Subject: A welding tractor for plate flanges

Hello,

We make carriages for straight weld seams and sell them through welding dealers. Dealers now ask for one that goes round: a small self-propelled tractor that rides on a plate flange and carries a MIG/MAG torch round it, laying the fillet between the flange's rim and the plate it lies on.

The usual flange is mild steel, 660 mm outside, 536 mm bore and 20 mm thick, with sixteen 25 mm holes on a 620 mm circle. It lies on level plate. The face is flat, or raised by up to 6.4 mm inside a diameter of 575 mm. The tractor must finish the lap over its own start and over tacks, with legs up to 8 mm.

Welders want 100 to 1000 mm/min, with the speed on show. They bring their own torch, with a neck of 16 to 22 mm; with its first length of hose it weighs 2 kg. It needs 100 mm of adjustment up and down, the same in and out, and a settable angle. The hose must be held off the hot seam. The tractor also switches the wire feeder through its two-wire trigger lead, and its stop button must end travel and arc together. Welding voltage must not reach the tractor through the torch's mounting.

One welder carries it to the job and fixes it to the flange in gloves, without tools. So keep it under 18 kg, and under 550 mm above the plate with its hose support up. The supply is 220 V AC, 25 W at most. Expect heat, spatter and grinding dust.

We plan 300 a year at a middle price: cost matters, but a spoiled flange costs the user more. We are a machine and sheet-metal shop. That number won't pay for moulds or dies, and two fitters assemble everything we sell.

Regards

---

**What the ring offers to hold on to**

The flange is a ring (660 − 536) / 2 = 62 mm wide, and its face is a poor road. The bolt holes start 330 − 310 − 12.5 = 7.5 mm from the rim, so a wheel of ordinary width near the rim drops into sixteen holes a lap. A carriage on the plate outside would run through spatter and stand in the torch's way. An arm turning about a post in the bore needs a spider across 536 mm, centred for every job, and any error in centring goes into the weld.

The rim itself is the best guide, because the seam follows it. I therefore pinch the ring between two driven wheels on the rim and two free rollers in the bore, all on upright axes. Each carries a coned shoulder that rides on the flange's edge with a land only 1.5 mm wide, clear of the bolt holes. The cone lifts the carriage onto that land as the clamp shuts.

The wheel treads are 32 mm across and end 11 mm above the plate, so they pass a fillet or tack with a 10 mm leg. They are case-hardened and knurled; rubber would not last on a rim that has just been welded.

**Pinch, grip and drive**

A plain screw clamp would lose or double its force on a ring that isn't quite round. I put a die spring of 94 N/mm behind the screw and press it by 8 mm, which gives 750 N. A change of 1 mm in the ring's width then alters the force by an eighth. The rollers touch about 37 mm below the screw, so the carrier tries to cock on its two 10 mm rods. Its bushes, some 36 mm apart, carry about twice the pinch between them, and at a friction of 0.12 that takes a fifth. Some 600 N reaches the ring.

The user shouldn't have to judge this, so the knob is a bought torque limiter that slips at 0.8 N m. A thrust bearing takes out much of the friction, but the thread and the limiter itself still scatter: I expect 550 to 990 N at the spring. The M10 thread is left-handed because the screw pushes the carrier away from the knob; clockwise then closes the clamp. It opens by 59 mm.

With dry steel at 0.3, 600 N of pinch gives 180 N of pull, and about 130 N at the spring's low end. I allow 50 N for hose, lead and rolling. Driving one wheel would halve the grip, so one motor drives both. It is a 42 mm planetary gearmotor of 10 rpm and 5 N m, standing upright between the axles. Coupled one to one it would give π × 32 × 10 = 1005 mm/min, with nothing in hand. Gears of 33 and 28 teeth raise this to 1185 mm/min and leave 5 × 28/33 × 0.95 = 4.0 N m, or 250 N at the treads. At the nominal pinch the wheels slip before the motor stalls.

Each axle runs in two 6200 bearings. At the worst pinch a wheel takes 400 N, 19 mm below the middle of the lower bearing. That is 7.6 N m on a 10 mm axle, about 80 N/mm². The keyseats' ends beside that bearing govern: 5.5 N m gives some 70 N/mm² there, or 140 with a notch factor of 2. Under the nut's steady pull of about 80, plain C45 stands some 210 in rotating bending, so it holds.

**Keeping it from tipping into the bore**

The wheel and roller contacts are only 63 mm apart across the ring, while clamp, handle and slides all sit toward the bore. I estimate the centre of mass just 10 mm from the rollers' contacts, on the ring's side. Two 32 by 8 mm magnets under the steel gear cover add hold-down. By estimate they pull 215 N across 5 mm, and 170 N over a bolt hole. At 47 mm from the roller contacts that is at least 8 N m. A weight over the wheel axles, 79 mm from those contacts, would need about 10 kg for the same effect and break the mass limit.

The magnets lie in a closed aluminium shoe whose sole runs 4 mm above the face. Spatter passes under it, and what sticks wipes off.

Along the travel, the torch, taken at its jaws, hangs about 187 mm outside the left contacts: 20 N × 0.187 = 3.7 N m. A 2 kg steel counterweight on the right, 170 mm from the same line, gives back 3.4 N m.

**Placing the torch**

The control box fills the front of the deck above the drive, so the torch gear stands behind it, away from the arc. A slotted steel bar swings under one hand lever and carries a swivelling post. Two equal screw slides sit square to each other on a cross plate. An M8 screw in a brass saddle holds its position without a lock; a rack would need one. Each slide gives 110 − 30 = 80 mm. The torch sliding in its jaws adds 25 mm of height at a work angle of 48 degrees, and the 18 mm rod sliding in its clamp adds over 200 mm in and out.

The jaws have two vees that mirror each other about the line to the hinge, so four flanks bear on any neck from 16 to 22 mm. The closing bolt swings clear, and the torch goes in from the side with its nozzle on. A phenolic laminate block separates the jaws from the steel link. A slotted arm on the carrying handle holds an open ring for the hose.

**Mains in a small steel box**

An enclosed 24 V, 25 W supply feeds the control board, and an encoder on the motor closes the speed loop. Start pulls in a relay that holds itself through the stop button and feeds both the motor bridge and the feeder's trigger relay. Stop therefore ends travel and arc even if the controller hangs. A stainless guard parts the inlet, fuse and power switch from the low-voltage leads. Mains cores run along the floor and the other loom above the guard. All electrics ride on the carriage, so no internal cable crosses a moving joint.

**Making and building 300 a year**

Our mechanical parts come from bar, plate or sheet. The base, gear case and slide bodies are milled 6061; axles, wheels, rollers and screws are turned steel; gears are hobbed and hardened. The box, bracket and handle are laser-cut and folded. The two slides share their body, saddle, gib, screw and knob plate, which doubles those batches. Motor, supply, bearings, knobs, levers and switches are bought.

The fitters build the drive as one unit: motor, upper bearings, axles, gears, cover, shoe, wheels. It bolts under the base with two M6 screws, followed by rods, carrier and end block. Rear wall and panel are wired on the bench and joined by plugs, with loops that let the panel stand 100 mm off for service. Slides, handle and torch rod go on last.

**Against the brief**

- Flange and faces: met. The roller pins screw up or down to suit faces from flat to 6.4 mm raised, but that takes a key and a spanner on the bench.
- Passing welds and tacks of 8 mm: met, 10 mm.
- Speed: 1185 mm/min at the top, met. Smooth running at 100 mm/min is to be tested. The readout has three digits, in cm/min, because two would stop at 990 mm/min; the speed on show is met over the whole range. The digits are 9 mm high, so that three fit the window.
- Torch: necks of 16 to 22 mm, met. Adjustment in height is 105 mm at 48 degrees only if the neck is straight for some 60 mm, as drawn; a shorter one leaves as little as the slide's 80 mm. So 100 mm isn't shown for every torch, and the slides must become 20 mm longer. In and out it is over 280 mm before the stops named below are fitted; that they leave 100 mm of it must still be checked. The angle is settable, with a key. How steadily the slides hold the 2 kg is to be tested.
- Hose support: met in layout, with the ring's middle some 400 mm above the plate; how the hose trails through a full lap is to be tested.
- Trigger and common stop: met, with the feeder in two-step mode, where the arc ends as the trigger opens. There is no separate emergency stop.
- Torch insulation: provided, to be tested.
- Mass: 15 kg, met. Height: under 470 mm with the ring at its highest, met.
- Fixing without tools: met, by one knob, once the rollers are set for the face; missed when the next face differs. The roller pins must be made to set and lock by hand. Roller and lock nut stand only 7 mm apart, and under 3 mm at the highest face, so where a gloved hand can take hold has still to be worked out. Use in gloves is to be tested.
- Supply: 220 V, met. At its rated load the motor takes 0.6 A at 24 V, or 14.4 W, and the bridge's limit is set to just that; at 1 A the motor alone would take 24 W, and with the supply's loss the mains draw would pass 25 W. Board and relays take up to 3.5 W more. If the supply loses a fifth, the draw is (14.4 + 3.5) / 0.8 = 22 W, or 24 W with the limit a tenth high. But the fifth is a guess, and a loss of a quarter would make that 26 W, so this need isn't shown to be met: the separate supply named below must be chosen to lose no more than a fifth, and the draw is to be tested.
- Heat, spatter and dust: to be tested.
- 300 a year without moulds or dies: met. Price and the fitters' hours: not costed.

The weakest point is stability. Swivelling the post can carry the centre of mass past the rollers, and then magnets and pinch alone hold the tractor down; I want that tried at full reach. Stops on bar, swivel and rod must keep it on the ring's side at every setting, with the torch in its jaws or out. Whether my estimated 10 mm allows that is to be checked by weighing, their places are still to be worked out, and they may cost some reach. The encoder sees the motor and not the rim, so a slipping wheel shows only in the weld. That can spoil a flange, so a guide roller must get a sensor that ends travel and arc when it lags. There is no brake, which suits level work only. The earthed chassis touches the flange, so the welding return must be clamped to the work itself, or current may look for the mains earth. The supply must therefore leave the tractor for a double-insulated 24 V unit at the wall socket, with output and chassis unearthed; that adds a box to the lead. This is missed so far: an inlet that no mains lead fits, and the control box's wiring without mains and earth leads, have still to be worked out.

The model doesn't yet have the hand-set roller pins, the stops, the longer slides, the roller's sensor or the separate supply, and I won't release the tractor without them.

design.py (build123d, millimetres) builds the pieces and their assembly, and ends with product, the parts list, where each made piece names the folder of its shop programs. Its other words: bodies: what moves as one, the first standing still; joins: how the copies of a body hold; joints: a tree, each at 0 in the pose drawn; couples: gears, screws, belts and cables; cables: drawn only; order: each copy with the way it comes from, and how far; show: about six seconds of the product at work; carries: the load of its use; yearly: how many are made in a year; spec: the ratings, loads, sizes and flows of such a product; drives: what moves each axis; tools: tool points with their payload; tolerances: datums, sizes and fits that matter, by piece. Part 1 of 4:

FILE: design.py
"""Flange welding tractor: a carriage that pinches a plate flange between rim and bore and carries a MIG/MAG torch round it."""

import math
from functools import cache

from build123d import *


# ---------------------------------------------------------------- the work
FLANGE_D, FLANGE_BORE, FLANGE_T = 660, 536, 20
RAISED_D, RAISED_H = 575, 2
BOLT_CIRCLE, BOLT_HOLES, BOLT_HOLE_D, FIRST_BOLT_HOLE = 620, 16, 25, -116.5
BEAD_LEG, BEAD_END, BEAD_ARC = 6, -131, 40

# ---------------------------------------------------------------- chassis: y from the line of the drive wheels, z from the plate
BASE_W, BASE_T, BASE_FRONT, BASE_BACK, BASE_CORNER = 140, 12, -16, 208, 16
DECK = 76  # top of the base plate
CASE_FRONT, CASE_BACK, CASE_H = -29, 43, 26
CASE_TOP = DECK - BASE_T
CASE_BOTTOM = CASE_TOP - CASE_H
COVER_T, COVER_INSET = 12, 2
CASE_SCREWS = [(-46, 33), (46, 33)]
COVER_SCREWS = [(-63, -22), (63, -22)]
CASE_DOWELS, DOWEL_D, DOWEL_SLIP = [(-62, 26), (62, 26)], 5, 5.02

WHEEL_X, TREAD_D, WHEEL_SHOULDER_D, WHEEL_SHOULDER_T = 44, 32, 46, 5
AXLE_BOTTOM, TREAD_BOTTOM = 7, 11  # the treads pass over a fillet or tack whose leg is 10 less than the flange is thick
SHOULDER_LAND, SHOULDER_CONE = 1.5, 20  # a shoulder rolls on the flange's very edge, and its cone lifts it there as the clamp shuts
WHEEL_BOTTOM, WHEEL_RECESS_D, WHEEL_FLOOR = TREAD_BOTTOM - 1, 22, 15.6
WHEEL_Y = -math.sqrt((FLANGE_D / 2 + TREAD_D / 2) ** 2 - WHEEL_X**2)
MODULE, AXLE_TEETH, MOTOR_TEETH, BACKLASH = 1.5, 28, 33, 0.1
GEAR_FACE, GEAR_L, HUB_D, GEAR_ROOM = 10, 13, 16, 0.8
MOTOR_Y = math.sqrt((MODULE * (AXLE_TEETH + MOTOR_TEETH) / 2) ** 2 - WHEEL_X**2)
AXLE_D, AXLE_HEAD_D, AXLE_HEAD_T, AXLE_THREAD = 10, 14, 3, 8
KEY_W, KEY_L, KEY_SEAT, KEY_WAY = 3, 10, 1.8, 1.4  # DIN 6885 A 3 x 3 x 10
AXLE_BEARING = (10, 30, 9, 16.4)  # 6200-2RS: bore, outside, width, inner ring's shoulder
ROLLER_BEARING = (10, 26, 8, 15.1)  # 6000-2RS
SEAT_PRESS, SEAT_SLIP, ROLLER_PRESS = 0.02, 0.01, 0.01  # outer rings sit N7 in the case, float H7 in the cover and sit M6 in the rollers
UPPER_BEARING_Z = CASE_BOTTOM + GEAR_L
LOWER_BEARING_Z = CASE_BOTTOM - AXLE_BEARING[2]
GEAR_KEY_Z, WHEEL_KEY_Z = CASE_BOTTOM + GEAR_L / 2, 23
MOTOR_D, GEARBOX_L, MOTOR_CAN_D, MOTOR_CAN_L, ENCODER_L = 42, 60, 38, 50, 12
MOTOR_PILOT_D, MOTOR_PILOT_H, MOTOR_PCD = 25, 2.5, 32
MOTOR_RPM, MOTOR_NM, MESH_EFFICIENCY = 10, 5, 0.95

# Two magnets of opposite poles, with the steel cover as their yoke, pull 215 N across 5 mm, and 170 N over a bolt hole.
MAGNET_D, MAGNET_T, MAGNET_X, MAGNET_Y = 32, 8, 17, 32
SHOE_GAP, SHOE_FLOOR, SHOE_WALL, SHOE_PLAY, MAGNET_PLAY = 4, 0.8, 1.5, 1, 0.2  # spatter and burrs pass under the sole
SHOE_SOLE, SHOE_R = FLANGE_T + SHOE_GAP, MAGNET_D / 2 + SHOE_WALL
SHOE_TOP = SHOE_SOLE + SHOE_FLOOR + MAGNET_PLAY + MAGNET_T
SHOE_BACK, SHOE_LEDGE, SHOE_CORNER = 54, 4, 4.5  # the ledge and its screws pass over a raised face of 6.4
SHOE_SCREWS = [(s * (MAGNET_X + SHOE_R - SHOE_CORNER), SHOE_BACK - SHOE_CORNER) for s in (-1, 1)]
RELIEF_W, RELIEF_FRONT, TONGUE_ROOT_R = 2 * (MAGNET_X + SHOE_R + SHOE_PLAY), MAGNET_Y - SHOE_R - SHOE_PLAY, 6.5  # the shoe's room in the cover

ROLLER_X, ROLLER_D, ROLLER_SHOULDER_D, ROLLER_TOP = 43, 36, 52, 30
ROLLER_Y = -math.sqrt((FLANGE_BORE / 2 - ROLLER_D / 2) ** 2 - ROLLER_X**2) - WHEEL_Y
ROLLER_LIP, ROLLER_LIP_D = 3, 20
ROLLER_BEARING_Z = AXLE_BOTTOM + ROLLER_LIP
ROLLER_CLIP_Z = ROLLER_BEARING_Z + 2 * ROLLER_BEARING[2]
# A roller's pin is screwed up or down by a key in its tip, to suit a flat face or a raised one up to 6.4, and locked by its nut.
PIN_THREAD, PIN_TOP, PIN_COLLAR_D, PIN_COLLAR_T, PIN_KEY, PIN_KEY_DEPTH, LOCK_NUT = 12, 56, 14, 2.5, 5, 4, (18, 6)
PIN_THREAD_Z = ROLLER_CLIP_Z + PIN_COLLAR_T + 3
CARRIER_W, CARRIER_FRONT, CARRIER_BACK, CARRIER_H, CLAMP_Z = 116, -32, 20, 18, 52  # front and back from the rollers' line
CARRIER_NUT_L, CARRIER_NOTCH_W = 16, 22
CARRIER_BOTTOM, CARRIER_L, CARRIER_NOTCH_Y = CLAMP_Z - CARRIER_H / 2, CARRIER_BACK - CARRIER_FRONT, CARRIER_FRONT + CARRIER_NUT_L
GUIDE_X, GUIDE_D, GUIDE_SEAT, BUSH_D, BUSH_L = 28, 10, 10, 12, 15
GUIDE_ROD_D = GUIDE_D - 0.02  # hard-chromed bar, bought ground to 10 f7, the shaft for wrapped bushes ISO 3547
END_BLOCK_W, END_BLOCK_T, END_BLOCK_H, END_BLOCK_SCREW_X = 80, 16, 24, 17
END_BLOCK_Y = BASE_BACK - END_BLOCK_T
GUIDE_L = END_BLOCK_Y - CASE_BACK + 2 * GUIDE_SEAT
CLAMP_THREAD, CLAMP_THREAD_L, CLAMP_COLLAR_D, CLAMP_COLLAR_T, M10_WASHER_T = 10, 95, 14, 3, 2  # left hand, so the knob tightens clockwise
# The knob slips at 0.8 N m, with the spring 8 shorter than free: 750 N, and 600 N of pinch after the bushes' friction.
# The spring then has 7 of its travel left, and a ring 1 wider or narrower changes the pinch by an eighth.
SPRING_D, SPRING_FREE, SPRING_SET, SPRING_TURNS, SPRING_WIRE = 20, 51, 8, 8, (4, 3.2)  # die spring ISO 10243, heavy, 94 N/mm
SPRING_L = SPRING_FREE - SPRING_SET
THRUST_D, THRUST_H, THRUST_RACE, THRUST_SINK = 18, 5.5, 1.6, 10  # thrust ball bearing F10-18M
CLAMP_COLLAR_Y = END_BLOCK_Y + THRUST_SINK - THRUST_H - SPRING_L - M10_WASHER_T
CLAMP_OPENS = CLAMP_COLLAR_Y - CLAMP_COLLAR_T - ROLLER_Y - CARRIER_NOTCH_Y
CLAMP_KNOB_D, CLAMP_KNOB_L, CLAMP_KNOB_HUB, CLAMP_KNOB_HUB_L, CLAMP_KNOB_NECK, CLAMP_KNOB_BORE = 40, 37, 16, 32, 12, 18
CLAMP_FLOAT = SPRING_SET + 0.5  # behind the end block: the spring relaxes into it, and the open clamp's knob runs free
CLAMP_KNOB_Y, CLAMP_PIN_AT, CROSS_PIN_D = BASE_BACK + CLAMP_FLOAT, 6, 3
SET_MARK_W, SET_MARK_D = 0.8, 9.3  # this groove comes out of the end block when the pinch is right

WEIGHT_X, WEIGHT_Y, WEIGHT_Z, WEIGHT_D, WEIGHT_H = 128, 26, 31, 70, 69
WEIGHT_THREAD, WEIGHT_THREAD_L = 8, 16
WEIGHT_SLOT_W, WEIGHT_SLOT_DEPTH, WEIGHT_SLOT_ANGLE = 12, 10, -54
PLATE_T, PLATE_BEND_R = 6, 8  # link and weight bracket
BRACKET_W, BRACKET_SCREW_Z, BRACKET_SCREW_PITCH = 56, 57, 20

# ---------------------------------------------------------------- control box: from its front left corner on the deck
BOX_FRONT, BOX_W, BOX_D, BOX_H, BOX_SLOPE = -14, 148, 80, 159.5, 7
SHEET, BEND_R = 1.5, 1.5
BEND = SHEET + BEND_R
LIP, FOOT_LIP, LEFT_LIP, BACK_LIP = 13, 16, 9, 15  # folded edges
LIP_HOLE = 8.5
PANEL_SCREWS_X = (10.5, 103.5)
SIDE_SCREWS_Z, BACK_SCREWS_Z = (62, 126), (30, 130)
FOOT_HOLE = 10
HOUSING_FEET = [(FOOT_HOLE, 14), (FOOT_HOLE, 65)]
REAR_FEET = [(30, BOX_D - FOOT_HOLE), (125, BOX_D - FOOT_HOLE)]
WINDOW_AT, WINDOW_W, WINDOW_L = (25.5, 55), 14, 23
PANE_W, PANE_L = WINDOW_W + 6, WINDOW_L + 3
WELD_SWITCH_AT, DIRECTION_AT, SPEED_AT = (27.5, 22), (90.5, BOX_D / 2), (123.5, BOX_D / 2)
BUTTONS_AT = [(65, BOX_D / 2 - 12.5), (65, BOX_D / 2 + 12.5)]
DIAL_R, DIAL_TICKS, DIAL_ARC, TICK_L, TICK_W, ENGRAVED = 13.5, 11, 300, 3, 0.2, 0.3
SPEED_SET, POINTER_W = 75, 0.8
POWER_AT = (15.5, 36)  # y and z on the right wall; the lever swings clear of the counterweight
MAINS_AT, TRIGGER_AT, FUSE_AT = (38, 52), (44, 110), (22, 72)  # mains below the guard, low voltage above it
GUARD_LEFT, GUARD_FRONT, GUARD_BACK, GUARD_TOP, GUARD_BOTTOM, GUARD_SKIRT_END = 96, 14, 52.5, 98, 30, 138
MAINS_CLIP_AT, LOOM_CLIP_AT, MAINS_LOOM_D, LOOM_D = (31, 20), (116, 32), 6, 8  # their studs, on the right wall and on the guard
CLIP_W, CLIP_T, CLIP_BEND, CLIP_HOLE, CLIP_REACH = 10, 1.2, 1, 4.4, 8  # nylon P-clip; the reach is from loom to stud
TIE_W, TIE_T, TIE_HEAD = 2.5, 1, (5, 4.7, 3.6)
CORE_D, SHRINK_WALL, SHRINK_OVER, SHRINK_GRIP = 2.4, 0.6, 6, 0.04  # a double-insulated mains core, and the sleeve that runs on over it from its tag
SUPPLY_AT, SUPPLY_SIZE, SUPPLY_HOLE_PITCH = (44.5, 75), (78, 51, 28), 55  # x and z on the rear wall
EARTH_AT, HOUSING_EARTH_AT, PANEL_EARTH_AT = (22, 14), (FOOT_HOLE, 50), (59, 32)  # on the rear wall, the housing's foot and the right wall
BASE_EARTH_AT = (34, 20)  # on the deck, which is the box's floor
COUPLER_AT, COUPLER_SCREWS, COUPLER_POLES = (108, 18), (-26, -16), (-4.4, 0, 4.4)  # its mouth on the rear wall; live, earth, neutral
COUPLER_W, COUPLER_H, COUPLER_SOCKET_L, COUPLER_PLUG_L, COUPLER_NOSE = 16, 10, 30, 24, 12
EARTH_WASHER_T, TERMINAL_T = 0.8, 0.75
BOARD_T = 1.6
BOARD_AT, BOARD_W, BOARD_L, BOARD_STANDOFF = (109, 74), 66, 80, 8
BOARD_HOLES = [(x, y) for x in (-28, 28) for y in (-35, 35)]
BOARD_PLUGS = {"24 V": (-24, -12), "motor": (-12, 33), "display": (12, 33), "panel": (14, 23), "run": (20, 7), "trigger": (22, -3)}
DISPLAY_AT, DISPLAY_W, DISPLAY_L, DISPLAY_STANDOFF = (34.5, 50), 44, 32.5, 10
DISPLAY_HOLES = [(-17.5, -11.5), (17.5, 11.5)]
DISPLAY_PLUG = (-4, -11.5)
READOUT_SIZE, PLUG_H = (14, 22.5, 7.2), 7

# ---------------------------------------------------------------- handle and cable arm
HANDLE_Y, HANDLE_W, HANDLE_T, HANDLE_LEAN, HANDLE_R = 105, 24, 8, 53, 130
GRIP_X, GRIP_Z, HANDLE_FOOT_X = -69, 286, 36
HANDLE_FOOT_W, HANDLE_FOOT_L, HANDLE_FOOT_RISE, HANDLE_BEND_R, HANDLE_SCREW_PITCH, HANDLE_SCREW_Y = 44, 37, 26, 10, 24, 76
STUD_SLOT_W, STUD_SLOT_DEPTH = 2.5, 1.5
GRIP_L, GRIP_D, GRIP_NECK_D, STUD_D, STUD_HEAD_T, STUD_THREAD, STUD_TIP = 78, 27, 21, 14, 3, 10, -HANDLE_T - 10
ARM_PIVOT_FROM_GRIP, ARM_ANGLE, ARM_THREAD = 49, 64, 8
ARM_L, ARM_W, ARM_T, ARM_SLOT_W, ARM_TAIL, ARM_SLOT_END = 165, 30, 5, 8.5, 18, 12
RING_BLOCK_AT, RING_BLOCK_ANGLE, RING_KNOB_D = 130, 52, 35
RING_BLOCK_W, RING_BLOCK_T, RING_BLOCK_TAIL, RING_BLOCK_REACH = 16, 12, 10, 27
RING_R, RING_WIRE, RING_ARC, RING_GAP_AT = 25, 4, 260, 95

# ---------------------------------------------------------------- swing bar and cross slides
LEVER_AT, BAR_ANGLE, BAR_REACH = (1, 184.5), 21.5, 57
BAR_W, BAR_T, BAR_TAIL, BAR_L, BAR_SLOT_W, BAR_SLOT, BAR_SIDE_HOLE = 32, 12, 22, 120, 10.5, (37, 85), -14
BAR_SLIT, BAR_SINK = 1.5, 5  # the screw in the bar's side pinches the post's sleeve, which then holds 27 N m
SLEEVE_D, SLEEVE_RIM_D, SLEEVE_RIM_T, SLEEVE_LIFT, SLEEVE_SINK, SLEEVE_PLAY, SLEEVE_END_PLAY = 20, 24, 2, 0.2, 8.2, 0.05, 0.15
SWIVEL_AT, FOOT_D, FOOT_T, POST_ANGLE = (2, -7), 44, 5, -15
SLIDE_T, SLIDE_W, SLIDE_L, END_T = 24, 58, 110, 6
MOUTH_W, WAY_W, WAY_H, DOVETAIL, WAY_LAND, GIB_T, GIB_SCREWS = 28, 41, 7, 60, 0.8, 3, (-36, 0, 36)
GIB_ROOM = GIB_T + 0.5  # the gib stands on its set screws, and its slope takes up the play both ways
END_SCREWS = [(-7.3, -24), (-7.3, 24), (7.3, -15), (7.3, 15)]
SADDLE_L, SADDLE_NECK, SADDLE_FACE, SADDLE_SCREW_Y, SLIDE_PLAY, WAY_RELIEF = 30, 27.5, 14.5, 9.5, 0.03, 0.3
SADDLE_SEAT = 2  # its screws' heads bear this far before the slot's middle
SLIDE_STROKE = SLIDE_L - SADDLE_L
LEAD_X, LEAD_D, LEAD_TIP_D, LEAD_TIP_L, LEAD_COLLAR_D, LEAD_RECESS, LEAD_PLAY = -4, 8, 5, 4, 12, 2.5, 0.3
KNOB_D, KNOB_H, KNOB_HUB_D, KNOB_HUB_H, KNOB_BORE, KNOB_PIN_AT = 40, 21, 16, 8, 14, 4
KNOB_Z = SLIDE_L / 2 + END_T + 0.05
LEAD_PIN_Z, CROSS_GROOVE_W = KNOB_Z + KNOB_PIN_AT, SADDLE_NECK + 0.05
CROSS_T, CROSS_W, CROSS_H, CROSS_GROOVE, CROSS_OFFSET = 10, 52, 50, 1, -3
POST_Z = DECK + BAR_T + FOOT_T + END_T + SLIDE_L / 2  # middle of the upright slide
ROD_Z, CROSS_SLIDE_Y = 143, -21
CROSS_SLIDE_X = -(2 * SADDLE_FACE + CROSS_T - 2 * CROSS_GROOVE)

# ---------------------------------------------------------------- rod and torch clamp
ROD_D, ROD_L, ROD_END, ROD_FLAT, ROD_FLAT_L, ROD_SCREWS = 18, 305, -184, 6, 67, (14, 32)
ROD_CLAMP_T, ROD_CLAMP_R, ROD_CLAMP_REACH, ROD_CLAMP_DROP, PINCH_DROP, SLIT, ROD_CLAMP_SCREW = 14, 15, 26, 25, 17, 2, 9
ROD_BORE = ROD_D + 0.03
ROD_X = CROSS_SLIDE_X - SLIDE_T / 2 - ROD_CLAMP_REACH
LINK_W, LINK_HEAD_W, LINK_HEAD_L = 26, 20, 40
PIVOT_BEYOND, PIVOT_BELOW, TORCH_ANGLE = 29, 45.5, 48  # the torch pivot from the rod's end; the torch over the plate
JAW_W, JAW_BACK, JAW_TOP, JAW_TAIL, JAW_GAP, VEE_ANGLE, VEE_R = 30, 19, 24, -24, 5, 120, 4.5
JAW_THROAT, JAW_CHIN, JAW_TAIL_GAP = 9.5, 13.5, 7  # the moving jaw's head and tail stay clear on necks of 16 to 22
HINGE_AT, HINGE_D, LUG_R, LUG_W, FORK_ROOT = (-7, 19), 4, 5, 10, 9.5
JAW_THREAD, JAW_BOLT_AT, JAW_BOLT_L, BOLT_PIN_D, SPIGOT_D, SPIGOT_H = 8, (13, -16), 60, 3, 12, 3  # the bolt swings on its pin, 60 from its head
BOLT_EYE_D, BOLT_EYE_L, BOLT_EYE_END, BOLT_SLOT_W, BOLT_SLOT_ROOT, BOLT_FORK_PLAY = 6.4, 11.5, 4.5, 6.8, -9.5, 0.5
INSULATOR_L, INSULATOR_FOOT, INSULATOR_NECK, INSULATOR_H, INSULATOR_SCREW_Y = 50, 11, 22, 20, 14
# A key through the link locks the work angle: 5 N m on the screw press with 4 kN, which holds 12 N m. The disc, 2 high when free, follows the laminate as it settles.
SWIVEL_SINK, SWIVEL_SPRING_T, SWIVEL_SPRING_H, PIVOT_WASHER, KEY_HOLE_D = 13, 1.5, 1.8, (6.4, 18, 1.6), 8
JAW_NUT_D, JAW_NUT_T, JAW_NUT_HUB_D, JAW_NUT_HUB_L = 40, 8, 20, 9
NECK_D, NECK_STRAIGHT, NECK_BEND_R, NECK_BEND, NECK_TAIL, TORCH_ROLL = 20, 29, 60, 35, 50, -55  # the jaws take necks of 16 to 22
TORCH_HANDLE = [(0, 30, 27), (10, 38, 33), (45, 38, 34), (110, 32, 30)]  # level, width and depth
SHELL_SEAM, SHELL_SCREW_AT, SHELL_SCREW_SEAT, SHELL_SCREW_SINK_D, SHELL_ROLL = 0.6, (-11, 7), 9, 6, -20
NOZZLE_D, NOZZLE_TIP, NOZZLE_BACK, NOZZLE_THREAD, NOZZLE_THREAD_L = 24, -112, -31, 14, 12

# ---------------------------------------------------------------- metric screws
PITCH = {3: 0.5, 4: 0.7, 5: 0.8, 6: 1, 8: 1.25, 10: 1.5, 12: 1.75}
CLEARANCE = {3: 3.4, 4: 4.5, 5: 5.5, 6: 6.6, 8: 9, 10: 11}
TAP_DRILL = {3: 2.5, 4: 3.3, 5: 4.2, 6: 5, 8: 6.8, 10: 8.5, 12: 10.2}
CAP_HEAD = {3: 5.5, 4: 7, 5: 8.5, 6: 10, 8: 13}
COUNTERBORE = {4: 7.5, 5: 9, 6: 11, 8: 14}
BUTTON_HEAD = {4: 7.6, 8: 14}
HEX_KEY = {3: 2.5, 4: 3, 5: 4, 6: 5, 8: 6}
CLINCH = {3: (4.2, 6.3, 1.5), 4: (5.4, 7.9, 2)}  # hole, body, height
WASHER = {3: (3.2, 7, 0.5), 4: (4.3, 9, 0.8), 5: (5.3, 10, 1), 8: (8.4, 16, 1.6), 10: (10.5, 20, M10_WASHER_T)}
DRILL_POINT, CENTRE_D, RELIEF_R = 140, 2.5, 0.5

LOW = (Align.CENTER, Align.CENTER, Align.MIN)
HIGH = (Align.CENTER, Align.CENTER, Align.MAX)
CUT = Mode.SUBTRACT
UP, DOWN, RIGHT, LEFT, BACK, FRONT = (0, 0, 1), (0, 0, -1), (1, 0, 0), (-1, 0, 0), (0, 1, 0), (0, -1, 0)


def sin(degrees):
    return math.sin(math.radians(degrees))


def cos(degrees):
    return math.cos(math.radians(degrees))


def tan(degrees):
    return math.tan(math.radians(degrees))


def facing(way, point, across=None):
    """A place whose z points the given way."""
    return Plane(point, x_dir=across, z_dir=way).location


# ================================================================ features, cut at the current locations along their -z
def plain_hole(d, depth):
    Cylinder(d / 2, depth, align=HIGH, mode=CUT)


def blind_hole(d, depth):
    plain_hole(d, depth)
    with Locations((0, 0, -depth)):
        Cone(0, d / 2, d / 2 / tan(DRILL_POINT / 2), align=HIGH, mode=CUT)


def tapped_hole(d, depth):
    plain_hole(d, depth)
    blind_hole(TAP_DRILL[d], depth + 3 * PITCH[d])


def pilot(d):
    """The stock drill that goes before a reamer."""
    return round(d - 0.2, 1) if d < 13 else round(d) - 0.5


def reamed_hole(d, depth):
    plain_hole(d, depth)
    blind_hole(pilot(d), depth + 1)


def sunk_hole(d, depth, sink):
    plain_hole(CLEARANCE[d], depth)
    plain_hole(COUNTERBORE[d], sink)


def lead_in(d, size=0.4):
    Cone(d / 2, d / 2 + size, size, align=HIGH, mode=CUT)


def centre_hole(z, inward=UP):
    """For the lathe's tailstock."""
    with Locations(facing(inward, (0, 0, z), RIGHT)):
        Cone(CENTRE_D / 2, 0, CENTRE_D / 2 / tan(30), align=LOW, mode=CUT)


def turned(*outline, mode=Mode.ADD):
    """Revolves a half section of (diameter, z) corners about z."""
    with BuildSketch(Plane.XZ) as section:
        Polygon(*[(d / 2, z) for d, z in outline], align=None)
    revolve(section.sketch, axis=Axis.Z, mode=mode)


def round_relief(piece, d, z):
    """Rounds the floor of the relief under a shoulder, so that it doesn't crack in the quench."""
    fillet([edge for edge in piece.edges().filter_by(GeomType.CIRCLE) if abs(edge.radius - d / 2) < 0.01 and abs(edge.arc_center.Z - z) < 2.01], RELIEF_R)


def keyway(z0, z1):
    with Locations((0, 0, z0)):
        Box(AXLE_D / 2 + KEY_WAY, KEY_W, z1 - z0, align=(Align.MIN, Align.CENTER, Align.MIN), mode=CUT)


def keyseat(z):
    with BuildSketch(Plane((AXLE_D / 2 - KEY_SEAT, 0, z), x_dir=UP, z_dir=RIGHT)) as seat:
        SlotOverall(KEY_L, KEY_W)
    extrude(seat.sketch, amount=KEY_W, mode=CUT)


def fold(a, b, inward, width, angle=90, inset=(0, 0), t=SHEET, r=BEND_R):
    """Folds a flange inward along the edge a to b of a wall's outer face; the wall lies left of that edge, seen from inside.
    Returns the flange's outer face as a plane: x runs back from b to a, y away from the bend."""
    a, b, inward = Vector(a), Vector(b), Vector(inward)
    along, length = (b - a).normalized(), (b - a).length
    out = along.cross(inward)
    centre = b + inward * (t + r)
    revolve(Face(Wire.make_polygon([a, b, b + inward * t, a + inward * t])), axis=Axis(centre, -along), revolution_arc=angle)
    normal = inward * cos(angle) - out * sin(angle)
    face = Plane(centre - normal * (t + r), x_dir=-along, z_dir=normal)
    with BuildSketch(face) as leg, Locations((inset[1], 0)):
        Rectangle(length - sum(inset), width - (t + r) * tan(angle / 2), align=(Align.MIN, Align.MIN))
    extrude(leg.sketch, amount=t)
    return face


# ================================================================ chassis and travel drive
@cache
def make_base_plate():
    with BuildPart() as base:
        with BuildSketch() as plan:
            with Locations((0, BASE_FRONT)):
                Rectangle(BASE_W, BASE_BACK - BASE_FRONT, align=(Align.CENTER, Align.MIN))
            fillet(plan.vertices().group_by(Axis.Y)[-1], BASE_CORNER)
            with Locations((0, MOTOR_Y)):
                Circle(MOTOR_D / 2 + 1, mode=CUT)
        extrude(amount=BASE_T)
        with Locations((*LEVER_AT, BASE_T)):
            plain_hole(10, BASE_T)
        with Locations(*[(x, y, BASE_T) for x, y in CASE_SCREWS], *[(HANDLE_FOOT_X + s * HANDLE_SCREW_PITCH / 2, HANDLE_SCREW_Y, BASE_T) for s in (-1, 1)]):
            plain_hole(6, BASE_T)
        with Locations(*[(s * END_BLOCK_SCREW_X, END_BLOCK_Y + END_BLOCK_T / 2, BASE_T) for s in (-1, 1)]):
            plain_hole(5, BASE_T)
        with Locations(*[facing(DOWN, (x - BASE_W / 2, y + BOX_FRONT, 0)) for x, y in HOUSING_FEET + REAR_FEET]):
            sunk_hole(4, BASE_T, 5)
        with Locations((BASE_EARTH_AT[0] - BASE_W / 2, BASE_EARTH_AT[1] + BOX_FRONT, BASE_T)):
            tapped_hole(4, 8)
    return base.part


def tip_radius(teeth):
    return MODULE * (teeth / 2 + 1)


def gear_room(teeth):
    return 2 * (tip_radius(teeth) + GEAR_ROOM)


@cache
def make_gear_case():
    """Open below: the gears lie in its pocket, the upper bearings in its roof, and the motor stands on it."""
    outside, width = AXLE_BEARING[1:3]
    with BuildPart() as case:
        with BuildSketch() as plan:
            with Locations((0, CASE_FRONT)):
                Rectangle(BASE_W, CASE_BACK - CASE_FRONT, align=(Align.CENTER, Align.MIN))
            chamfer(plan.vertices(), 0.5)
        extrude(amount=CASE_H)
        with BuildSketch() as pocket:
            with Locations((-WHEEL_X, 0), (WHEEL_X, 0)):
                Circle(gear_room(AXLE_TEETH) / 2)
            with Locations((0, MOTOR_Y)):
                Circle(gear_room(MOTOR_TEETH) / 2)
            fillet([v for v in pocket.vertices() if abs(v.X) < WHEEL_X and v.Y > MOTOR_Y + 1 or abs(v.X) < WHEEL_X and v.Y < -1], 3)
        extrude(amount=GEAR_L, mode=CUT)
        with Locations(*[facing(DOWN, (s * WHEEL_X, 0, GEAR_L)) for s in (-1, 1)]):
            plain_hole(outside - SEAT_PRESS, width)  # seat of a 6200 bearing
            plain_hole(outside - 8, CASE_H - GEAR_L)  # the axle goes in from above, once its bearing is pressed home
            lead_in(outside - SEAT_PRESS)
        with Locations((0, MOTOR_Y, CASE_H)):
            plain_hole(MOTOR_PILOT_D + 0.05, MOTOR_PILOT_H + 0.5)
            plain_hole(HUB_D + 2, CASE_H)  # the gear's hub bears on the shaft's shoulder alone
            lead_in(MOTOR_PILOT_D + 0.05, 0.3)
        with Locations(facing(DOWN, (0, MOTOR_Y, GEAR_L), RIGHT)), PolarLocations(MOTOR_PCD / 2, 4, 45):
            sunk_hole(4, CASE_H - GEAR_L, 4.5)
        with Locations(*[(x, y, CASE_H) for x, y in CASE_SCREWS]):
            plain_hole(CLEARANCE[6], CASE_H)
        with Locations(*[facing(DOWN, (x, y, 0)) for x, y in COVER_SCREWS]):
            plain_hole(TAP_DRILL[4], CASE_H)
            plain_hole(4, 11)
        with Locations(*[facing(DOWN, (x, y, 0)) for x, y in CASE_DOWELS]):
            reamed_hole(DOWEL_D, 8)
        with Locations(*[facing(BACK, (s * GUIDE_X, CASE_BACK, CLAMP_Z - CASE_BOTTOM)) for s in (-1, 1)]):
            reamed_hole(GUIDE_D, GUIDE_SEAT)
            lead_in(GUIDE_D)
        with Locations(*[facing(RIGHT, (BASE_W / 2, WEIGHT_Y + s * BRACKET_SCREW_PITCH / 2, BRACKET_SCREW_Z - CASE_BOTTOM)) for s in (-1, 1)]):
            tapped_hole(6, 12)
    return case.part


@cache
def make_gear_cover():
    """Shuts the gear case, guides the lower bearings and is the magnets' yoke."""
    outside, width = AXLE_BEARING[1:3]
    back, yoke = CASE_BACK - COVER_INSET, CASE_BOTTOM - SHOE_TOP
    with BuildPart() as cover:
        with BuildSketch() as plan:
            with Locations((0, CASE_FRONT + COVER_INSET)):
                Rectangle(BASE_W - 2 * COVER_INSET, CASE_BACK - CASE_FRONT - 2 * COVER_INSET, align=(Align.CENTER, Align.MIN))
            fillet(plan.vertices(), 4)
            with Locations((0, back)):
                Rectangle(RELIEF_W, SHOE_BACK - back, align=(Align.CENTER, Align.MIN))  # the tongue that the shoe is screwed to
            fillet(plan.vertices().group_by(Axis.Y)[-1], SHOE_CORNER)
            fillet([v for v in plan.vertices() if math.dist((abs(v.X), v.Y), (RELIEF_W / 2, back)) < 0.01], TONGUE_ROOT_R)
        extrude(amount=-COVER_T)
        with BuildSketch(Plane.XY.offset(-yoke)) as relief:
            with Locations((0, RELIEF_FRONT)):
                Rectangle(RELIEF_W, SHOE_BACK, align=(Align.CENTER, Align.MIN))
            fillet(relief.vertices().group_by(Axis.Y)[0], SHOE_R + SHOE_PLAY)
            with Locations((0, back)):
                Rectangle(BASE_W, SHOE_BACK, align=(Align.CENTER, Align.MIN))
        extrude(amount=-COVER_T, mode=CUT)
        with Locations((-WHEEL_X, 0), (WHEEL_X, 0)):
            plain_hole(outside + SEAT_SLIP, width + 0.5)  # floating seat of a 6200 bearing
            plain_hole(outside - 8, COVER_T)
            lead_in(outside + SEAT_SLIP)
        with Locations((0, MOTOR_Y)):
            plain_hole(HUB_D + 2, 3.7)  # room for the motor gear's hub and screw
        with Locations(*COVER_SCREWS):
            plain_hole(CLEARANCE[4], COVER_T)
        with Locations(*CASE_DOWELS):
            reamed_hole(DOWEL_SLIP, 8.5)
        with Locations(*[facing(DOWN, (x, y, -COVER_T)) for x, y in CASE_SCREWS]):
            sunk_hole(6, COVER_T, 6.5)
        with Locations(*SHOE_SCREWS):
            plain_hole(4, yoke)
    return cover.part


@cache
def make_magnet_shoe():
    """z as in the product. A closed tray that shuts the magnets in against the cover; its round ends shed spatter and its sole wipes clean."""
    with BuildPart() as shoe:
        with BuildSketch(Plane.XY.offset(SHOE_SOLE)), Locations((0, MAGNET_Y)):
            SlotCenterToCenter(2 * MAGNET_X, 2 * SHOE_R)
        extrude(amount=SHOE_TOP - SHOE_SOLE)
        with BuildSketch(Plane.XY.offset(SHOE_TOP)) as ledge:
            with Locations((0, MAGNET_Y)):
                Rectangle(2 * (MAGNET_X + SHOE_R), SHOE_BACK - MAGNET_Y, align=(Align.CENTER, Align.MIN))
            fillet(ledge.vertices().group_by(Axis.Y)[-1], SHOE_CORNER)
        extrude(amount=-SHOE_LEDGE)
        with Locations(*[(s * MAGNET_X, MAGNET_Y, SHOE_TOP) for s in (-1, 1)]):
            plain_hole(MAGNET_D + MAGNET_PLAY, MAGNET_T + MAGNET_PLAY)
            lead_in(MAGNET_D + MAGNET_PLAY, 0.3)
        with Locations(*[(x, y, SHOE_TOP) for x, y in SHOE_SCREWS]):
            plain_hole(CLEARANCE[4], SHOE_LEDGE)
    return shoe.part


def tooth_outline(teeth):
    """Involute teeth of 20 degrees, the first centred on x."""
    pitch, tip, root = MODULE * teeth / 2, tip_radius(teeth), MODULE * (teeth / 2 - 1.25)
    base = pitch * cos(20)

    def involute(r):
        angle = math.acos(min(base / r, 1))
        return math.tan(angle) - angle

    def point(r, angle):
        return (r * math.cos(angle), r * math.sin(angle))

    radii = [root + (tip - root) * k / 5 for k in range(6)]
    half = [(math.pi * MODULE / 2 - BACKLASH) / (2 * pitch) + involute(pitch) - involute(r) for r in radii]
    edges, step = [], 2 * math.pi / teeth
    for k in range(teeth):
        rising = [point(r, k * step - h) for r, h in zip(radii, half)]
        falling = [point(r, k * step + h) for r, h in zip(radii, half)][::-1]
        edges += [Edge.make_spline(rising), Edge.make_three_point_arc(rising[-1], point(tip, k * step), falling[0]), Edge.make_spline(falling)]
        edges.append(Edge.make_three_point_arc(falling[-1], point(root, (k + 0.5) * step), point(root, (k + 1) * step - half[0])))
    return Face(Wire(edges))


def spur_gear(teeth):
    hub = (GEAR_L - GEAR_FACE) / 2
    with BuildPart() as gear:
        with BuildSketch(Plane.XY.offset(hub)):
            add(tooth_outline(teeth))
        extrude(amount=GEAR_FACE)
        Cylinder(HUB_D / 2, GEAR_L, align=LOW)
        with Locations((0, 0, GEAR_L), facing(DOWN, (0, 0, 0))):
            plain_hole(AXLE_D, GEAR_L)
            lead_in(AXLE_D)
        keyway(0, GEAR_L)
    return gear.part


@cache
def make_axle_gear():
    return spur_gear(AXLE_TEETH)


@cache
def make_motor_gear():
    return spur_gear(MOTOR_TEETH)


@cache
def make_axle():
    """z as in the product. The nut, tightened to 10 N m on thread lock, draws wheel, bearings and gear up against the head."""
    seat = WHEEL_FLOOR + 0.9
    head = UPPER_BEARING_Z + AXLE_BEARING[2]
    with BuildPart() as axle:
        turned((0, AXLE_BOTTOM), (6.4, AXLE_BOTTOM), (AXLE_THREAD, AXLE_BOTTOM + 0.8), (AXLE_THREAD, seat - 2), (6.3, seat - 2), (6.3, seat),
               (AXLE_D - 0.8, seat), (AXLE_D, seat + 0.4), (AXLE_D, head), (AXLE_HEAD_D, head), (AXLE_HEAD_D, head + AXLE_HEAD_T), (0, head + AXLE_HEAD_T))
        centre_hole(AXLE_BOTTOM)
        keyseat(WHEEL_KEY_Z)
        keyseat(GEAR_KEY_Z)
    return axle.part


def shoulder(tread, rim, face):
    """Corners of a half section, from the relief over a tread, by the land that rides on the face, up the cone to the rim."""
    land = tread + 2 * SHOULDER_LAND
    return [(tread, face - 2), (tread - 2, face - 2), (tread - 2, face), (land, face), (rim, face + (rim - land) / 2 * tan(SHOULDER_CONE))]


@cache
def make_drive_wheel():
    """z as in the product. The knurled tread grips the rim; the shoulder rides on the flange's edge."""
    top = FLANGE_T + WHEEL_SHOULDER_T
    with BuildPart() as wheel:
        turned((WHEEL_RECESS_D, WHEEL_BOTTOM), (TREAD_D - 2, WHEEL_BOTTOM), (TREAD_D, TREAD_BOTTOM), *shoulder(TREAD_D, WHEEL_SHOULDER_D, FLANGE_T),
               (WHEEL_SHOULDER_D, top - 0.5), (WHEEL_SHOULDER_D - 1, top), (HUB_D, top), (HUB_D, LOWER_BEARING_Z),
               (AXLE_D + 0.8, LOWER_BEARING_Z), (AXLE_D, LOWER_BEARING_Z - 0.4), (AXLE_D, WHEEL_FLOOR), (WHEEL_RECESS_D, WHEEL_FLOOR))
        round_relief(wheel, TREAD_D - 2, FLANGE_T)
        keyway(WHEEL_FLOOR, LOWER_BEARING_Z)
    return wheel.part


# ================================================================ flange clamp
@cache
def make_guide_roller():
    """z as in the product. Runs in the bore, with its shoulder on the bore's edge, inside the gasket's seat."""
    seat, face = ROLLER_BEARING[1] - ROLLER_PRESS, FLANGE_T + RAISED_H
    with BuildPart() as roller:
        turned((ROLLER_LIP_D, AXLE_BOTTOM), (ROLLER_D - 2 * (TREAD_BOTTOM - AXLE_BOTTOM), AXLE_BOTTOM), (ROLLER_D, TREAD_BOTTOM), *shoulder(ROLLER_D, ROLLER_SHOULDER_D, face),
               (ROLLER_SHOULDER_D, ROLLER_TOP - 1), (ROLLER_SHOULDER_D - 2, ROLLER_TOP), (seat + 1, ROLLER_TOP), (seat, ROLLER_TOP - 0.5),
               (seat, ROLLER_BEARING_Z), (ROLLER_LIP_D, ROLLER_BEARING_Z))  # seat of two 6000 bearings
        round_relief(roller, ROLLER_D - 2, face)
        with Locations((0, 0, ROLLER_CLIP_Z)):
            Cylinder(27.2 / 2, 1.3, align=LOW, mode=CUT)  # groove for a DIN 472 circlip 26 x 1.2
    return roller.part


@cache
def make_roller_pin():
    """z as in the product."""
    d, tip, collar, relief = ROLLER_BEARING[0], AXLE_BOTTOM + 0.5, ROLLER_CLIP_Z + PIN_COLLAR_T, PIN_THREAD - 2.4
    with BuildPart() as pin:
        turned((0, tip), (d - 0.8, tip), (d, tip + 0.4), (d, ROLLER_BEARING_Z - 1.3), (9.6, ROLLER_BEARING_Z - 1.3), (9.6, ROLLER_BEARING_Z), (d, ROLLER_BEARING_Z),  # DIN 471 groove
               (d, ROLLER_CLIP_Z), (PIN_COLLAR_D, ROLLER_CLIP_Z), (PIN_COLLAR_D, collar), (relief, collar), (relief, PIN_THREAD_Z),
               (PIN_THREAD, PIN_THREAD_Z), (PIN_THREAD, PIN_TOP - 1.2), (relief, PIN_TOP), (0, PIN_TOP))
        with Locations(facing(DOWN, (0, 0, tip), RIGHT)):
            blind_hole(PIN_KEY, PIN_KEY_DEPTH + 1)
            add(hex_socket(PIN_KEY, PIN_KEY_DEPTH), mode=CUT)
    return pin.part


@cache
def make_roller_carrier():
    """Slides on the guide rods under the base; the spring enters its notch as the clamp opens."""
    with BuildPart() as carrier:
        with BuildSketch() as plan:
            with Locations((0, CARRIER_FRONT)):
                Rectangle(CARRIER_W, CARRIER_L, align=(Align.CENTER, Align.MIN))
            fillet(plan.vertices(), 3)
            with Locations((0, CARRIER_NOTCH_Y)):
                RectangleRounded(CARRIER_NOTCH_W, CARRIER_L, 4.5, align=(Align.CENTER, Align.MIN), mode=CUT)
        extrude(amount=CARRIER_H / 2, both=True)
        with Locations(*[(s * ROLLER_X, 0, CARRIER_H / 2) for s in (-1, 1)]):
            plain_hole(PIN_THREAD, CARRIER_H)
        with Locations(*[facing(way, (s * GUIDE_X, y, 0)) for s in (-1, 1) for way, y in ((FRONT, CARRIER_FRONT), (BACK, CARRIER_BACK))]):
            plain_hole(BUSH_D, CARRIER_L)  # H7 for wrapped bushes 10 x 12
            lead_in(BUSH_D)
        with Locations(facing(FRONT, (0, CARRIER_FRONT, 0))):
            plain_hole(CLAMP_THREAD, CARRIER_NUT_L + 1)
    return carrier.part


@cache
def make_guide_rod():
    with BuildPart() as rod:
        Cylinder(GUIDE_ROD_D / 2, GUIDE_L, align=LOW)
        chamfer(rod.edges().filter_by(GeomType.CIRCLE), 0.5)
    return rod.part


@cache
def make_end_block():
    """Origin on the clamp screw's axis, in the front face; its pocket keeps spatter off the thrust bearing."""
    top = CASE_TOP - CLAMP_Z
    with BuildPart() as block:
        with Locations((0, 0, top)):
            Box(END_BLOCK_W, END_BLOCK_T, END_BLOCK_H, align=(Align.CENTER, Align.MIN, Align.MAX))
        fillet(block.edges().filter_by(Axis.Y).group_by(Axis.Z)[0], 4)
        with Locations(facing(FRONT, (0, 0, 0))):
            plain_hole(CLAMP_THREAD, END_BLOCK_T)
            plain_hole(SPRING_D + 1, THRUST_SINK)
        with Locations(facing(FRONT, (0, THRUST_SINK, 0))):
            lead_in(CLAMP_THREAD)
        with Locations(*[facing(FRONT, (s * GUIDE_X, 0, 0)) for s in (-1, 1)]):
            reamed_hole(GUIDE_D, GUIDE_SEAT)
            lead_in(GUIDE_D)
        with Locations(*[facing(DOWN, (s * END_BLOCK_SCREW_X, END_BLOCK_T / 2, top - END_BLOCK_H)) for s in (-1, 1)]):
            sunk_hole(5, END_BLOCK_H, 5)
    return block.part


@cache
def make_clamp_screw():
    """z = 0 is the collar's face toward the spring."""
    d, journal, tip = CLAMP_THREAD, CLAMP_THREAD - 0.05, -CLAMP_COLLAR_T - CLAMP_THREAD_L
    mark, knob = BASE_BACK - CLAMP_COLLAR_Y, CLAMP_KNOB_Y - CLAMP_COLLAR_Y
    end = knob + CLAMP_KNOB_BORE - 1
    with BuildPart() as screw:
        turned((0, tip), (d - 2, tip), (d, tip + 1), (d, -CLAMP_COLLAR_T - 3), (7.9, -CLAMP_COLLAR_T - 3), (7.9, -CLAMP_COLLAR_T), (CLAMP_COLLAR_D, -CLAMP_COLLAR_T),
               (CLAMP_COLLAR_D, 0), (journal, 0), (journal, mark), (SET_MARK_D, mark), (SET_MARK_D, mark + SET_MARK_W), (journal, mark + SET_MARK_W),
               (journal, end - 0.5), (journal - 1, end), (0, end))
        centre_hole(tip)
        centre_hole(end, DOWN)
        with Locations(facing(RIGHT, (d / 2, 0, knob + CLAMP_PIN_AT))):
            plain_hole(CROSS_PIN_D, d)
    return screw.part


# ================================================================ counterweight
@cache
def make_counterweight():
    """Balances the torch, which hangs on the other side."""
    with BuildPart() as weight:
        Cylinder(WEIGHT_D / 2, WEIGHT_H, align=LOW)
        chamfer(weight.edges().filter_by(GeomType.CIRCLE), 1)
        with Locations((0, 0, WEIGHT_H)):
            Box(WEIGHT_D + 2, WEIGHT_SLOT_W, WEIGHT_SLOT_DEPTH, align=HIGH, mode=CUT)
        with Locations(facing(DOWN, (0, 0, 0))):
            tapped_hole(WEIGHT_THREAD, WEIGHT_THREAD_L)
    return weight.part


@cache
def make_weight_bracket():
    """Origin under the counterweight's middle, on the underside."""
    wall, outer = BASE_W / 2 - WEIGHT_X, PLATE_T + PLATE_BEND_R
    under = WEIGHT_Z - PLATE_T
    with BuildPart() as bracket:
        with BuildSketch():
            Circle(BRACKET_W / 2)
            Rectangle(-wall - outer, BRACKET_W, align=(Align.MAX, Align.CENTER))
            Circle(CLEARANCE[8] / 2, mode=CUT)
        extrude(amount=PLATE_T)
        fold((wall + outer, BRACKET_W / 2, 0), (wall + outer, -BRACKET_W / 2, 0), UP, DECK - 6 - under, t=PLATE_T, r=PLATE_BEND_R)
        with Locations(*[facing(LEFT, (wall, s * BRACKET_SCREW_PITCH / 2, BRACKET_SCREW_Z - under)) for s in (-1, 1)]):
            plain_hole(CLEARANCE[6], PLATE_T)
    return bracket.part


# ================================================================ control box
TOP_PLANE = Pos(0, 0, BOX_H) * Rot(0, BOX_SLOPE, 0)  # the sloping face that the panel lies on
PANEL_PLANE = Pos(0, 0, SHEET / cos(BOX_SLOPE)) * TOP_PLANE  # the panel's outer face
PANEL_SCREWS = [(x, y) for y in (LIP_HOLE, BOX_D - LIP_HOLE) for x in PANEL_SCREWS_X]
SIDE_SCREWS = [(y, z) for y in (LIP_HOLE, BOX_D - LIP_HOLE) for z in SIDE_SCREWS_Z]
BACK_SCREWS = [(LIP_HOLE + 1, z) for z in BACK_SCREWS_Z]


def wall_top(x):
    """Where a long wall's flat ends and its top bend begins."""
    return BOX_H - x * tan(BOX_SLOPE) - BEND / cos(BOX_SLOPE)


def clinch_holes(panel_screws, side_screws):
    with Locations(*[PANEL_PLANE * Pos(x, y, -SHEET) for x, y in panel_screws], *[facing(RIGHT, (BOX_W, y, z)) for y, z in side_screws]):
        plain_hole(CLINCH[3][0], SHEET)


@cache
def make_housing():
    """Front and left wall, with lips for the panel, the deck and the rear wall."""
    right, back, top = BOX_W - BEND, BOX_D - SHEET - BEND, wall_top(BEND)
    with BuildPart() as housing:
        with BuildSketch(Plane.XZ):
            Polygon((BEND, BEND), (BEND + SHEET, BEND), (BEND + SHEET, 0), (right, 0), (right, wall_top(right)), (BEND, top), align=None)
        extrude(amount=-SHEET)
        fold((BEND + 1, 0, wall_top(BEND + 1)), (right, 0, wall_top(right)), BACK, LIP)
        fold((right, 0, wall_top(right)), (right, 0, BEND + 1), BACK, LIP)
        with Locations((BOX_W, 5.5, POWER_AT[1])):
            Box(2 * BEND, LIP, 32, align=(Align.CENTER, Align.MIN, Align.CENTER), mode=CUT)  # room for the power switch
        fold((BEND, 0, BEND), (BEND, 0, top - SHEET), BACK, back, inset=(0, -SHEET))  # the corner's relief lets the punch pass under the sloping lip
        fold((0, back, top), (0, BEND, top), RIGHT, LEFT_LIP, 90 + BOX_SLOPE, inset=(LIP + 1 - SHEET - BEND, LIP + 1 - BEND))
        fold((0, BEND, BEND), (0, back, BEND), RIGHT, FOOT_LIP)
        fold((0, back, BEND), (0, back, top), RIGHT, BACK_LIP, inset=(0, 4))
        clinch_holes(PANEL_SCREWS[:2], SIDE_SCREWS[:2])
        with Locations(*[facing(BACK, (x, BOX_D - SHEET, z)) for x, z in BACK_SCREWS]):
            plain_hole(CLINCH[3][0], SHEET)
        with Locations(*[(x, y, SHEET) for x, y in HOUSING_FEET]):
            plain_hole(CLINCH[4][0], SHEET)
        with Locations((*HOUSING_EARTH_AT, SHEET)):
            plain_hole(4, SHEET)
    return housing.part


SUPPLY_SCREWS = [(SUPPLY_AT[0], SUPPLY_AT[1] + s * SUPPLY_HOLE_PITCH / 2) for s in (-1, 1)]
COUPLER_HOLES = [(COUPLER_AT[0] + x, COUPLER_AT[1]) for x in COUPLER_SCREWS]
BOARD_POSTS = [(BOARD_AT[0] + x, BOARD_AT[1] + y) for x, y in BOARD_HOLES]

@cache
def make_rear_wall():
    """Carries the supply with its mains coupler, the control board and the earth stud."""
    left, right = BEND + 1, BOX_W - BEND
    with BuildPart() as wall:
        with BuildSketch(Plane.XZ.offset(-BOX_D)):
            Polygon((left, BEND), (right, BEND), (right, wall_top(right)), (left, wall_top(left)), align=None)
            with Locations(*BACK_SCREWS, *SUPPLY_SCREWS, *COUPLER_HOLES):
                Circle(CLEARANCE[3] / 2, mode=CUT)
            with Locations(*BOARD_POSTS):
                Circle(CLINCH[3][0] / 2, mode=CUT)
            with Locations(EARTH_AT):
                Circle(2, mode=CUT)
        extrude(amount=SHEET)
        fold((right, BOX_D, wall_top(right)), (left, BOX_D, wall_top(left)), FRONT, LIP)
        fold((right, BOX_D, BEND + 1), (right, BOX_D, wall_top(right)), FRONT, LIP)
        fold((left, BOX_D, BEND), (BOX_W + 1 - LIP, BOX_D, BEND), FRONT, FOOT_LIP, inset=(FOOT_LIP + 1 - left, 0))
        with Locations(PANEL_PLANE * Pos(WINDOW_AT[0] - PANE_W / 2 - 0.5, WINDOW_AT[1])):
            Box(PANE_W + 14, PANE_L + 2, 4 * BEND, align=(Align.MIN, Align.CENTER, Align.CENTER), mode=CUT)  # room for the window as the panel slides on
        clinch_holes(PANEL_SCREWS[2:], SIDE_SCREWS[2:])
        with Locations(*[(x, y, SHEET) for x, y in REAR_FEET]):
            plain_hole(CLINCH[4][0], SHEET)
    return wall.part


DISPLAY_POSTS = [(DISPLAY_AT[0] + x, DISPLAY_AT[1] + y) for x, y in DISPLAY_HOLES]
TICK_ANGLES = [180 - DIAL_ARC / 2 + k * DIAL_ARC / (DIAL_TICKS - 1) for k in range(DIAL_TICKS)]


@cache
def make_panel():
    """Top and right wall in one sheet; the top's outer face lies on z = 0."""
    outside, angle = BOX_W + SHEET, 90 - BOX_SLOPE
    end = outside / cos(BOX_SLOPE) - BEND * tan(angle / 2)
    drop = BOX_H + SHEET / cos(BOX_SLOPE) - outside * tan(BOX_SLOPE) - BEND
    with BuildPart() as panel:
        with BuildSketch() as top:
            with Locations((BEND, BOX_D / 2)):
                Rectangle(end - BEND, BOX_D - 2, align=(Align.MIN, Align.CENTER))
            fillet(top.vertices().group_by(Axis.X)[0], 3)
            with Locations(WINDOW_AT):
                RectangleRounded(WINDOW_W, WINDOW_L, 1, mode=CUT)
            with Locations(WELD_SWITCH_AT, DIRECTION_AT, *BUTTONS_AT):
                Circle(12.2 / 2, mode=CUT)
            with Locations(SPEED_AT):
                Circle(7.2 / 2, mode=CUT)
            with Locations(*PANEL_SCREWS):
                Circle(CLEARANCE[3] / 2, mode=CUT)
        extrude(amount=-SHEET)
        with BuildSketch(), Locations(*[Pos(*SPEED_AT) * Rot(0, 0, a) * Pos(DIAL_R, 0) for a in TICK_ANGLES]):
            Rectangle(TICK_L, TICK_W)  # the speed dial
        extrude(amount=-ENGRAVED, mode=CUT)
        fold((end, BOX_D - 1, 0), (end, 1, 0), DOWN, drop, angle)
        a, b, inside = [(PANEL_PLANE.inverse() * Pos(x, y, BEND)).position for x, y in ((outside, BOX_D - 2), (outside, 2), (0, 2))]
        fold(a, b, (inside - b).normalized(), LIP)  # shuts the floor where the box overhangs the deck
        holes = [(POWER_AT, 12.2), (MAINS_AT, 20.2), (TRIGGER_AT, 16.2), (FUSE_AT, 12.2), (PANEL_EARTH_AT, 4), (MAINS_CLIP_AT, 4)] + [(at, CLEARANCE[3]) for at in SIDE_SCREWS]
        for at, d in holes:
            with Locations(PANEL_PLANE.inverse() * facing(RIGHT, (outside, *at))):
                plain_hole(d, SHEET)
    return panel.part


@cache
def make_mains_guard():
    """Placed as in the box. Spot-welded to the panel's right wall, it parts inlet, fuse and switch from the low-voltage leads and the board."""
    right, back = BOX_W - BEND, GUARD_BACK - BEND
    with BuildPart() as guard:
        with BuildSketch(Plane.XY.offset(GUARD_TOP)) as shelf:
            with Locations((GUARD_LEFT, GUARD_FRONT)):
                Rectangle(right - GUARD_LEFT, back - GUARD_FRONT, align=(Align.MIN, Align.MIN))
            fillet(shelf.vertices().group_by(Axis.X)[0].sort_by(Axis.Y)[0], 5)
            with Locations(LOOM_CLIP_AT):
                Circle(2, mode=CUT)
        extrude(amount=-SHEET)
        fold((right, back - BEND, GUARD_TOP), (right, GUARD_FRONT, GUARD_TOP), DOWN, LIP)
        fold((GUARD_LEFT, back, GUARD_TOP), (GUARD_SKIRT_END, back, GUARD_TOP), DOWN, GUARD_TOP - GUARD_BOTTOM)
    return guard.part


@cache
def make_window():
    with BuildPart() as window:
        with BuildSketch():
            RectangleRounded(PANE_W, PANE_L, 1)
        extrude(amount=SHEET)
    return window.part


def bare_board(width, length, holes):
    with BuildPart() as board:
        with BuildSketch():
            Rectangle(width, length)
            with Locations(*holes):
                Circle(1.6, mode=CUT)
        extrude(amount=BOARD_T)
    return board.part


@cache
def make_control_board():
    return bare_board(BOARD_W, BOARD_L, BOARD_HOLES)


@cache
def make_display_board():
    return bare_board(DISPLAY_W, DISPLAY_L, DISPLAY_HOLES)


# ================================================================ handle and cable arm
ARM_PIVOT = (GRIP_X + ARM_PIVOT_FROM_GRIP * cos(HANDLE_LEAN), GRIP_Z - ARM_PIVOT_FROM_GRIP * sin(HANDLE_LEAN))


@cache
def make_handle():
    """Origin on the deck, in the middle of the foot's rear face; it rises, bends over to the left and ends in the grip's eye."""
    outer = HANDLE_T + HANDLE_BEND_R
    eye = (GRIP_X - HANDLE_FOOT_X, GRIP_Z - DECK)
    knee_x = -HANDLE_R * (1 - sin(HANDLE_LEAN))
    knee = (knee_x, eye[1] - (knee_x - eye[0]) * tan(HANDLE_LEAN))
    upright = knee[1] - HANDLE_R * cos(HANDLE_LEAN)
    with BuildPart() as handle:
        with BuildSketch(Plane.XZ):
            with Locations((-HANDLE_R, upright)):
                Circle(HANDLE_R + HANDLE_W / 2)
                Circle(HANDLE_R - HANDLE_W / 2, mode=CUT)
                Polygon((0, 0), (2 * HANDLE_R, 0), (2 * HANDLE_R, 2 * HANDLE_R / tan(HANDLE_LEAN)), align=None, mode=Mode.INTERSECT)
            with Locations(Pos(*knee) * Rot(0, 0, 180 - HANDLE_LEAN)):
                Rectangle(math.dist(knee, eye), HANDLE_W, align=(Align.MIN, Align.CENTER))
            with Locations(eye):
                Circle(HANDLE_W / 2)
            Polygon((-HANDLE_FOOT_W / 2, outer), (HANDLE_FOOT_W / 2, outer), (HANDLE_FOOT_W / 2, HANDLE_FOOT_RISE), (HANDLE_W / 2, upright),
                    (-HANDLE_W / 2, upright), (-HANDLE_FOOT_W / 2, HANDLE_FOOT_RISE), align=None)
            with Locations(eye):
                Circle(10.5 / 2, mode=CUT)
            with Locations((ARM_PIVOT[0] - HANDLE_FOOT_X, ARM_PIVOT[1] - DECK)):
                Circle(ARM_THREAD / 2, mode=CUT)
        extrude(amount=HANDLE_T)
        fold((-HANDLE_FOOT_W / 2, 0, outer), (HANDLE_FOOT_W / 2, 0, outer), FRONT, HANDLE_FOOT_L + HANDLE_T, t=HANDLE_T, r=HANDLE_BEND_R)
        with Locations(*[(s * HANDLE_SCREW_PITCH / 2, HANDLE_SCREW_Y - HANDLE_Y - HANDLE_T, HANDLE_T) for s in (-1, 1)]):
            plain_hole(CLEARANCE[6], HANDLE_T)
    return handle.part


@cache
def make_grip():
    with BuildPart() as grip:
        with BuildSketch(Plane.XZ):
            with BuildLine():
                swell = TangentArc((GRIP_D / 2, 0.65 * GRIP_L), (GRIP_NECK_D / 2, 0), tangent=(0, -1))
                Polyline(swell @ 1, (STUD_D / 2, 0), (STUD_D / 2, GRIP_L), (GRIP_D / 2 - 1, GRIP_L), (GRIP_D / 2, GRIP_L - 1), swell @ 0)
            make_face()
        revolve(axis=Axis.Z)
    return grip.part


@cache
def make_grip_stud():
    """Its shoulder takes the dome nut's pull, so that the grip is not squeezed."""
    d, shank, head, tip = STUD_THREAD, STUD_D - 0.1, GRIP_L + 0.1, STUD_TIP
    with BuildPart() as stud:
        turned((0, tip), (d - 2, tip), (d, tip + 1), (d, -3), (7.9, -3), (7.9, 0), (shank, 0), (shank, head), (GRIP_D - 3, head),
               (GRIP_D - 3, head + STUD_HEAD_T - 1), (GRIP_D - 5, head + STUD_HEAD_T), (0, head + STUD_HEAD_T))
        centre_hole(tip)
        with Locations((0, 0, head + STUD_HEAD_T)):
            Box(GRIP_D, STUD_SLOT_W, STUD_SLOT_DEPTH, align=HIGH, mode=CUT)  # screwdriver slot
    return stud.part


@cache
def make_cable_arm():
    with BuildPart() as arm:
        with BuildSketch(), Locations((ARM_L / 2 - ARM_TAIL, 0)):
            RectangleRounded(ARM_L, ARM_W, 1.5)
            SlotCenterToCenter(ARM_L - 2 * ARM_SLOT_END, ARM_SLOT_W, mode=CUT)
        extrude(amount=-ARM_T)
    return arm.part


@cache
def make_ring_block():
    with BuildPart() as block:
        with Locations((-RING_BLOCK_TAIL, 0, 0)):
            Box(RING_BLOCK_TAIL + RING_BLOCK_REACH, RING_BLOCK_W, RING_BLOCK_T, align=(Align.MIN, Align.CENTER, Align.MAX))
        plain_hole(ARM_THREAD, RING_BLOCK_T)
    return block.part


@cache
def make_cable_ring():
    """An open ring that the torch's hose is laid into; it starts on x."""
    with BuildPart() as ring:
        with BuildSketch(Plane.XZ), Locations((RING_R, 0)):
            Circle(RING_WIRE / 2)
        revolve(axis=Axis.Z, revolution_arc=RING_ARC)
    return ring.part
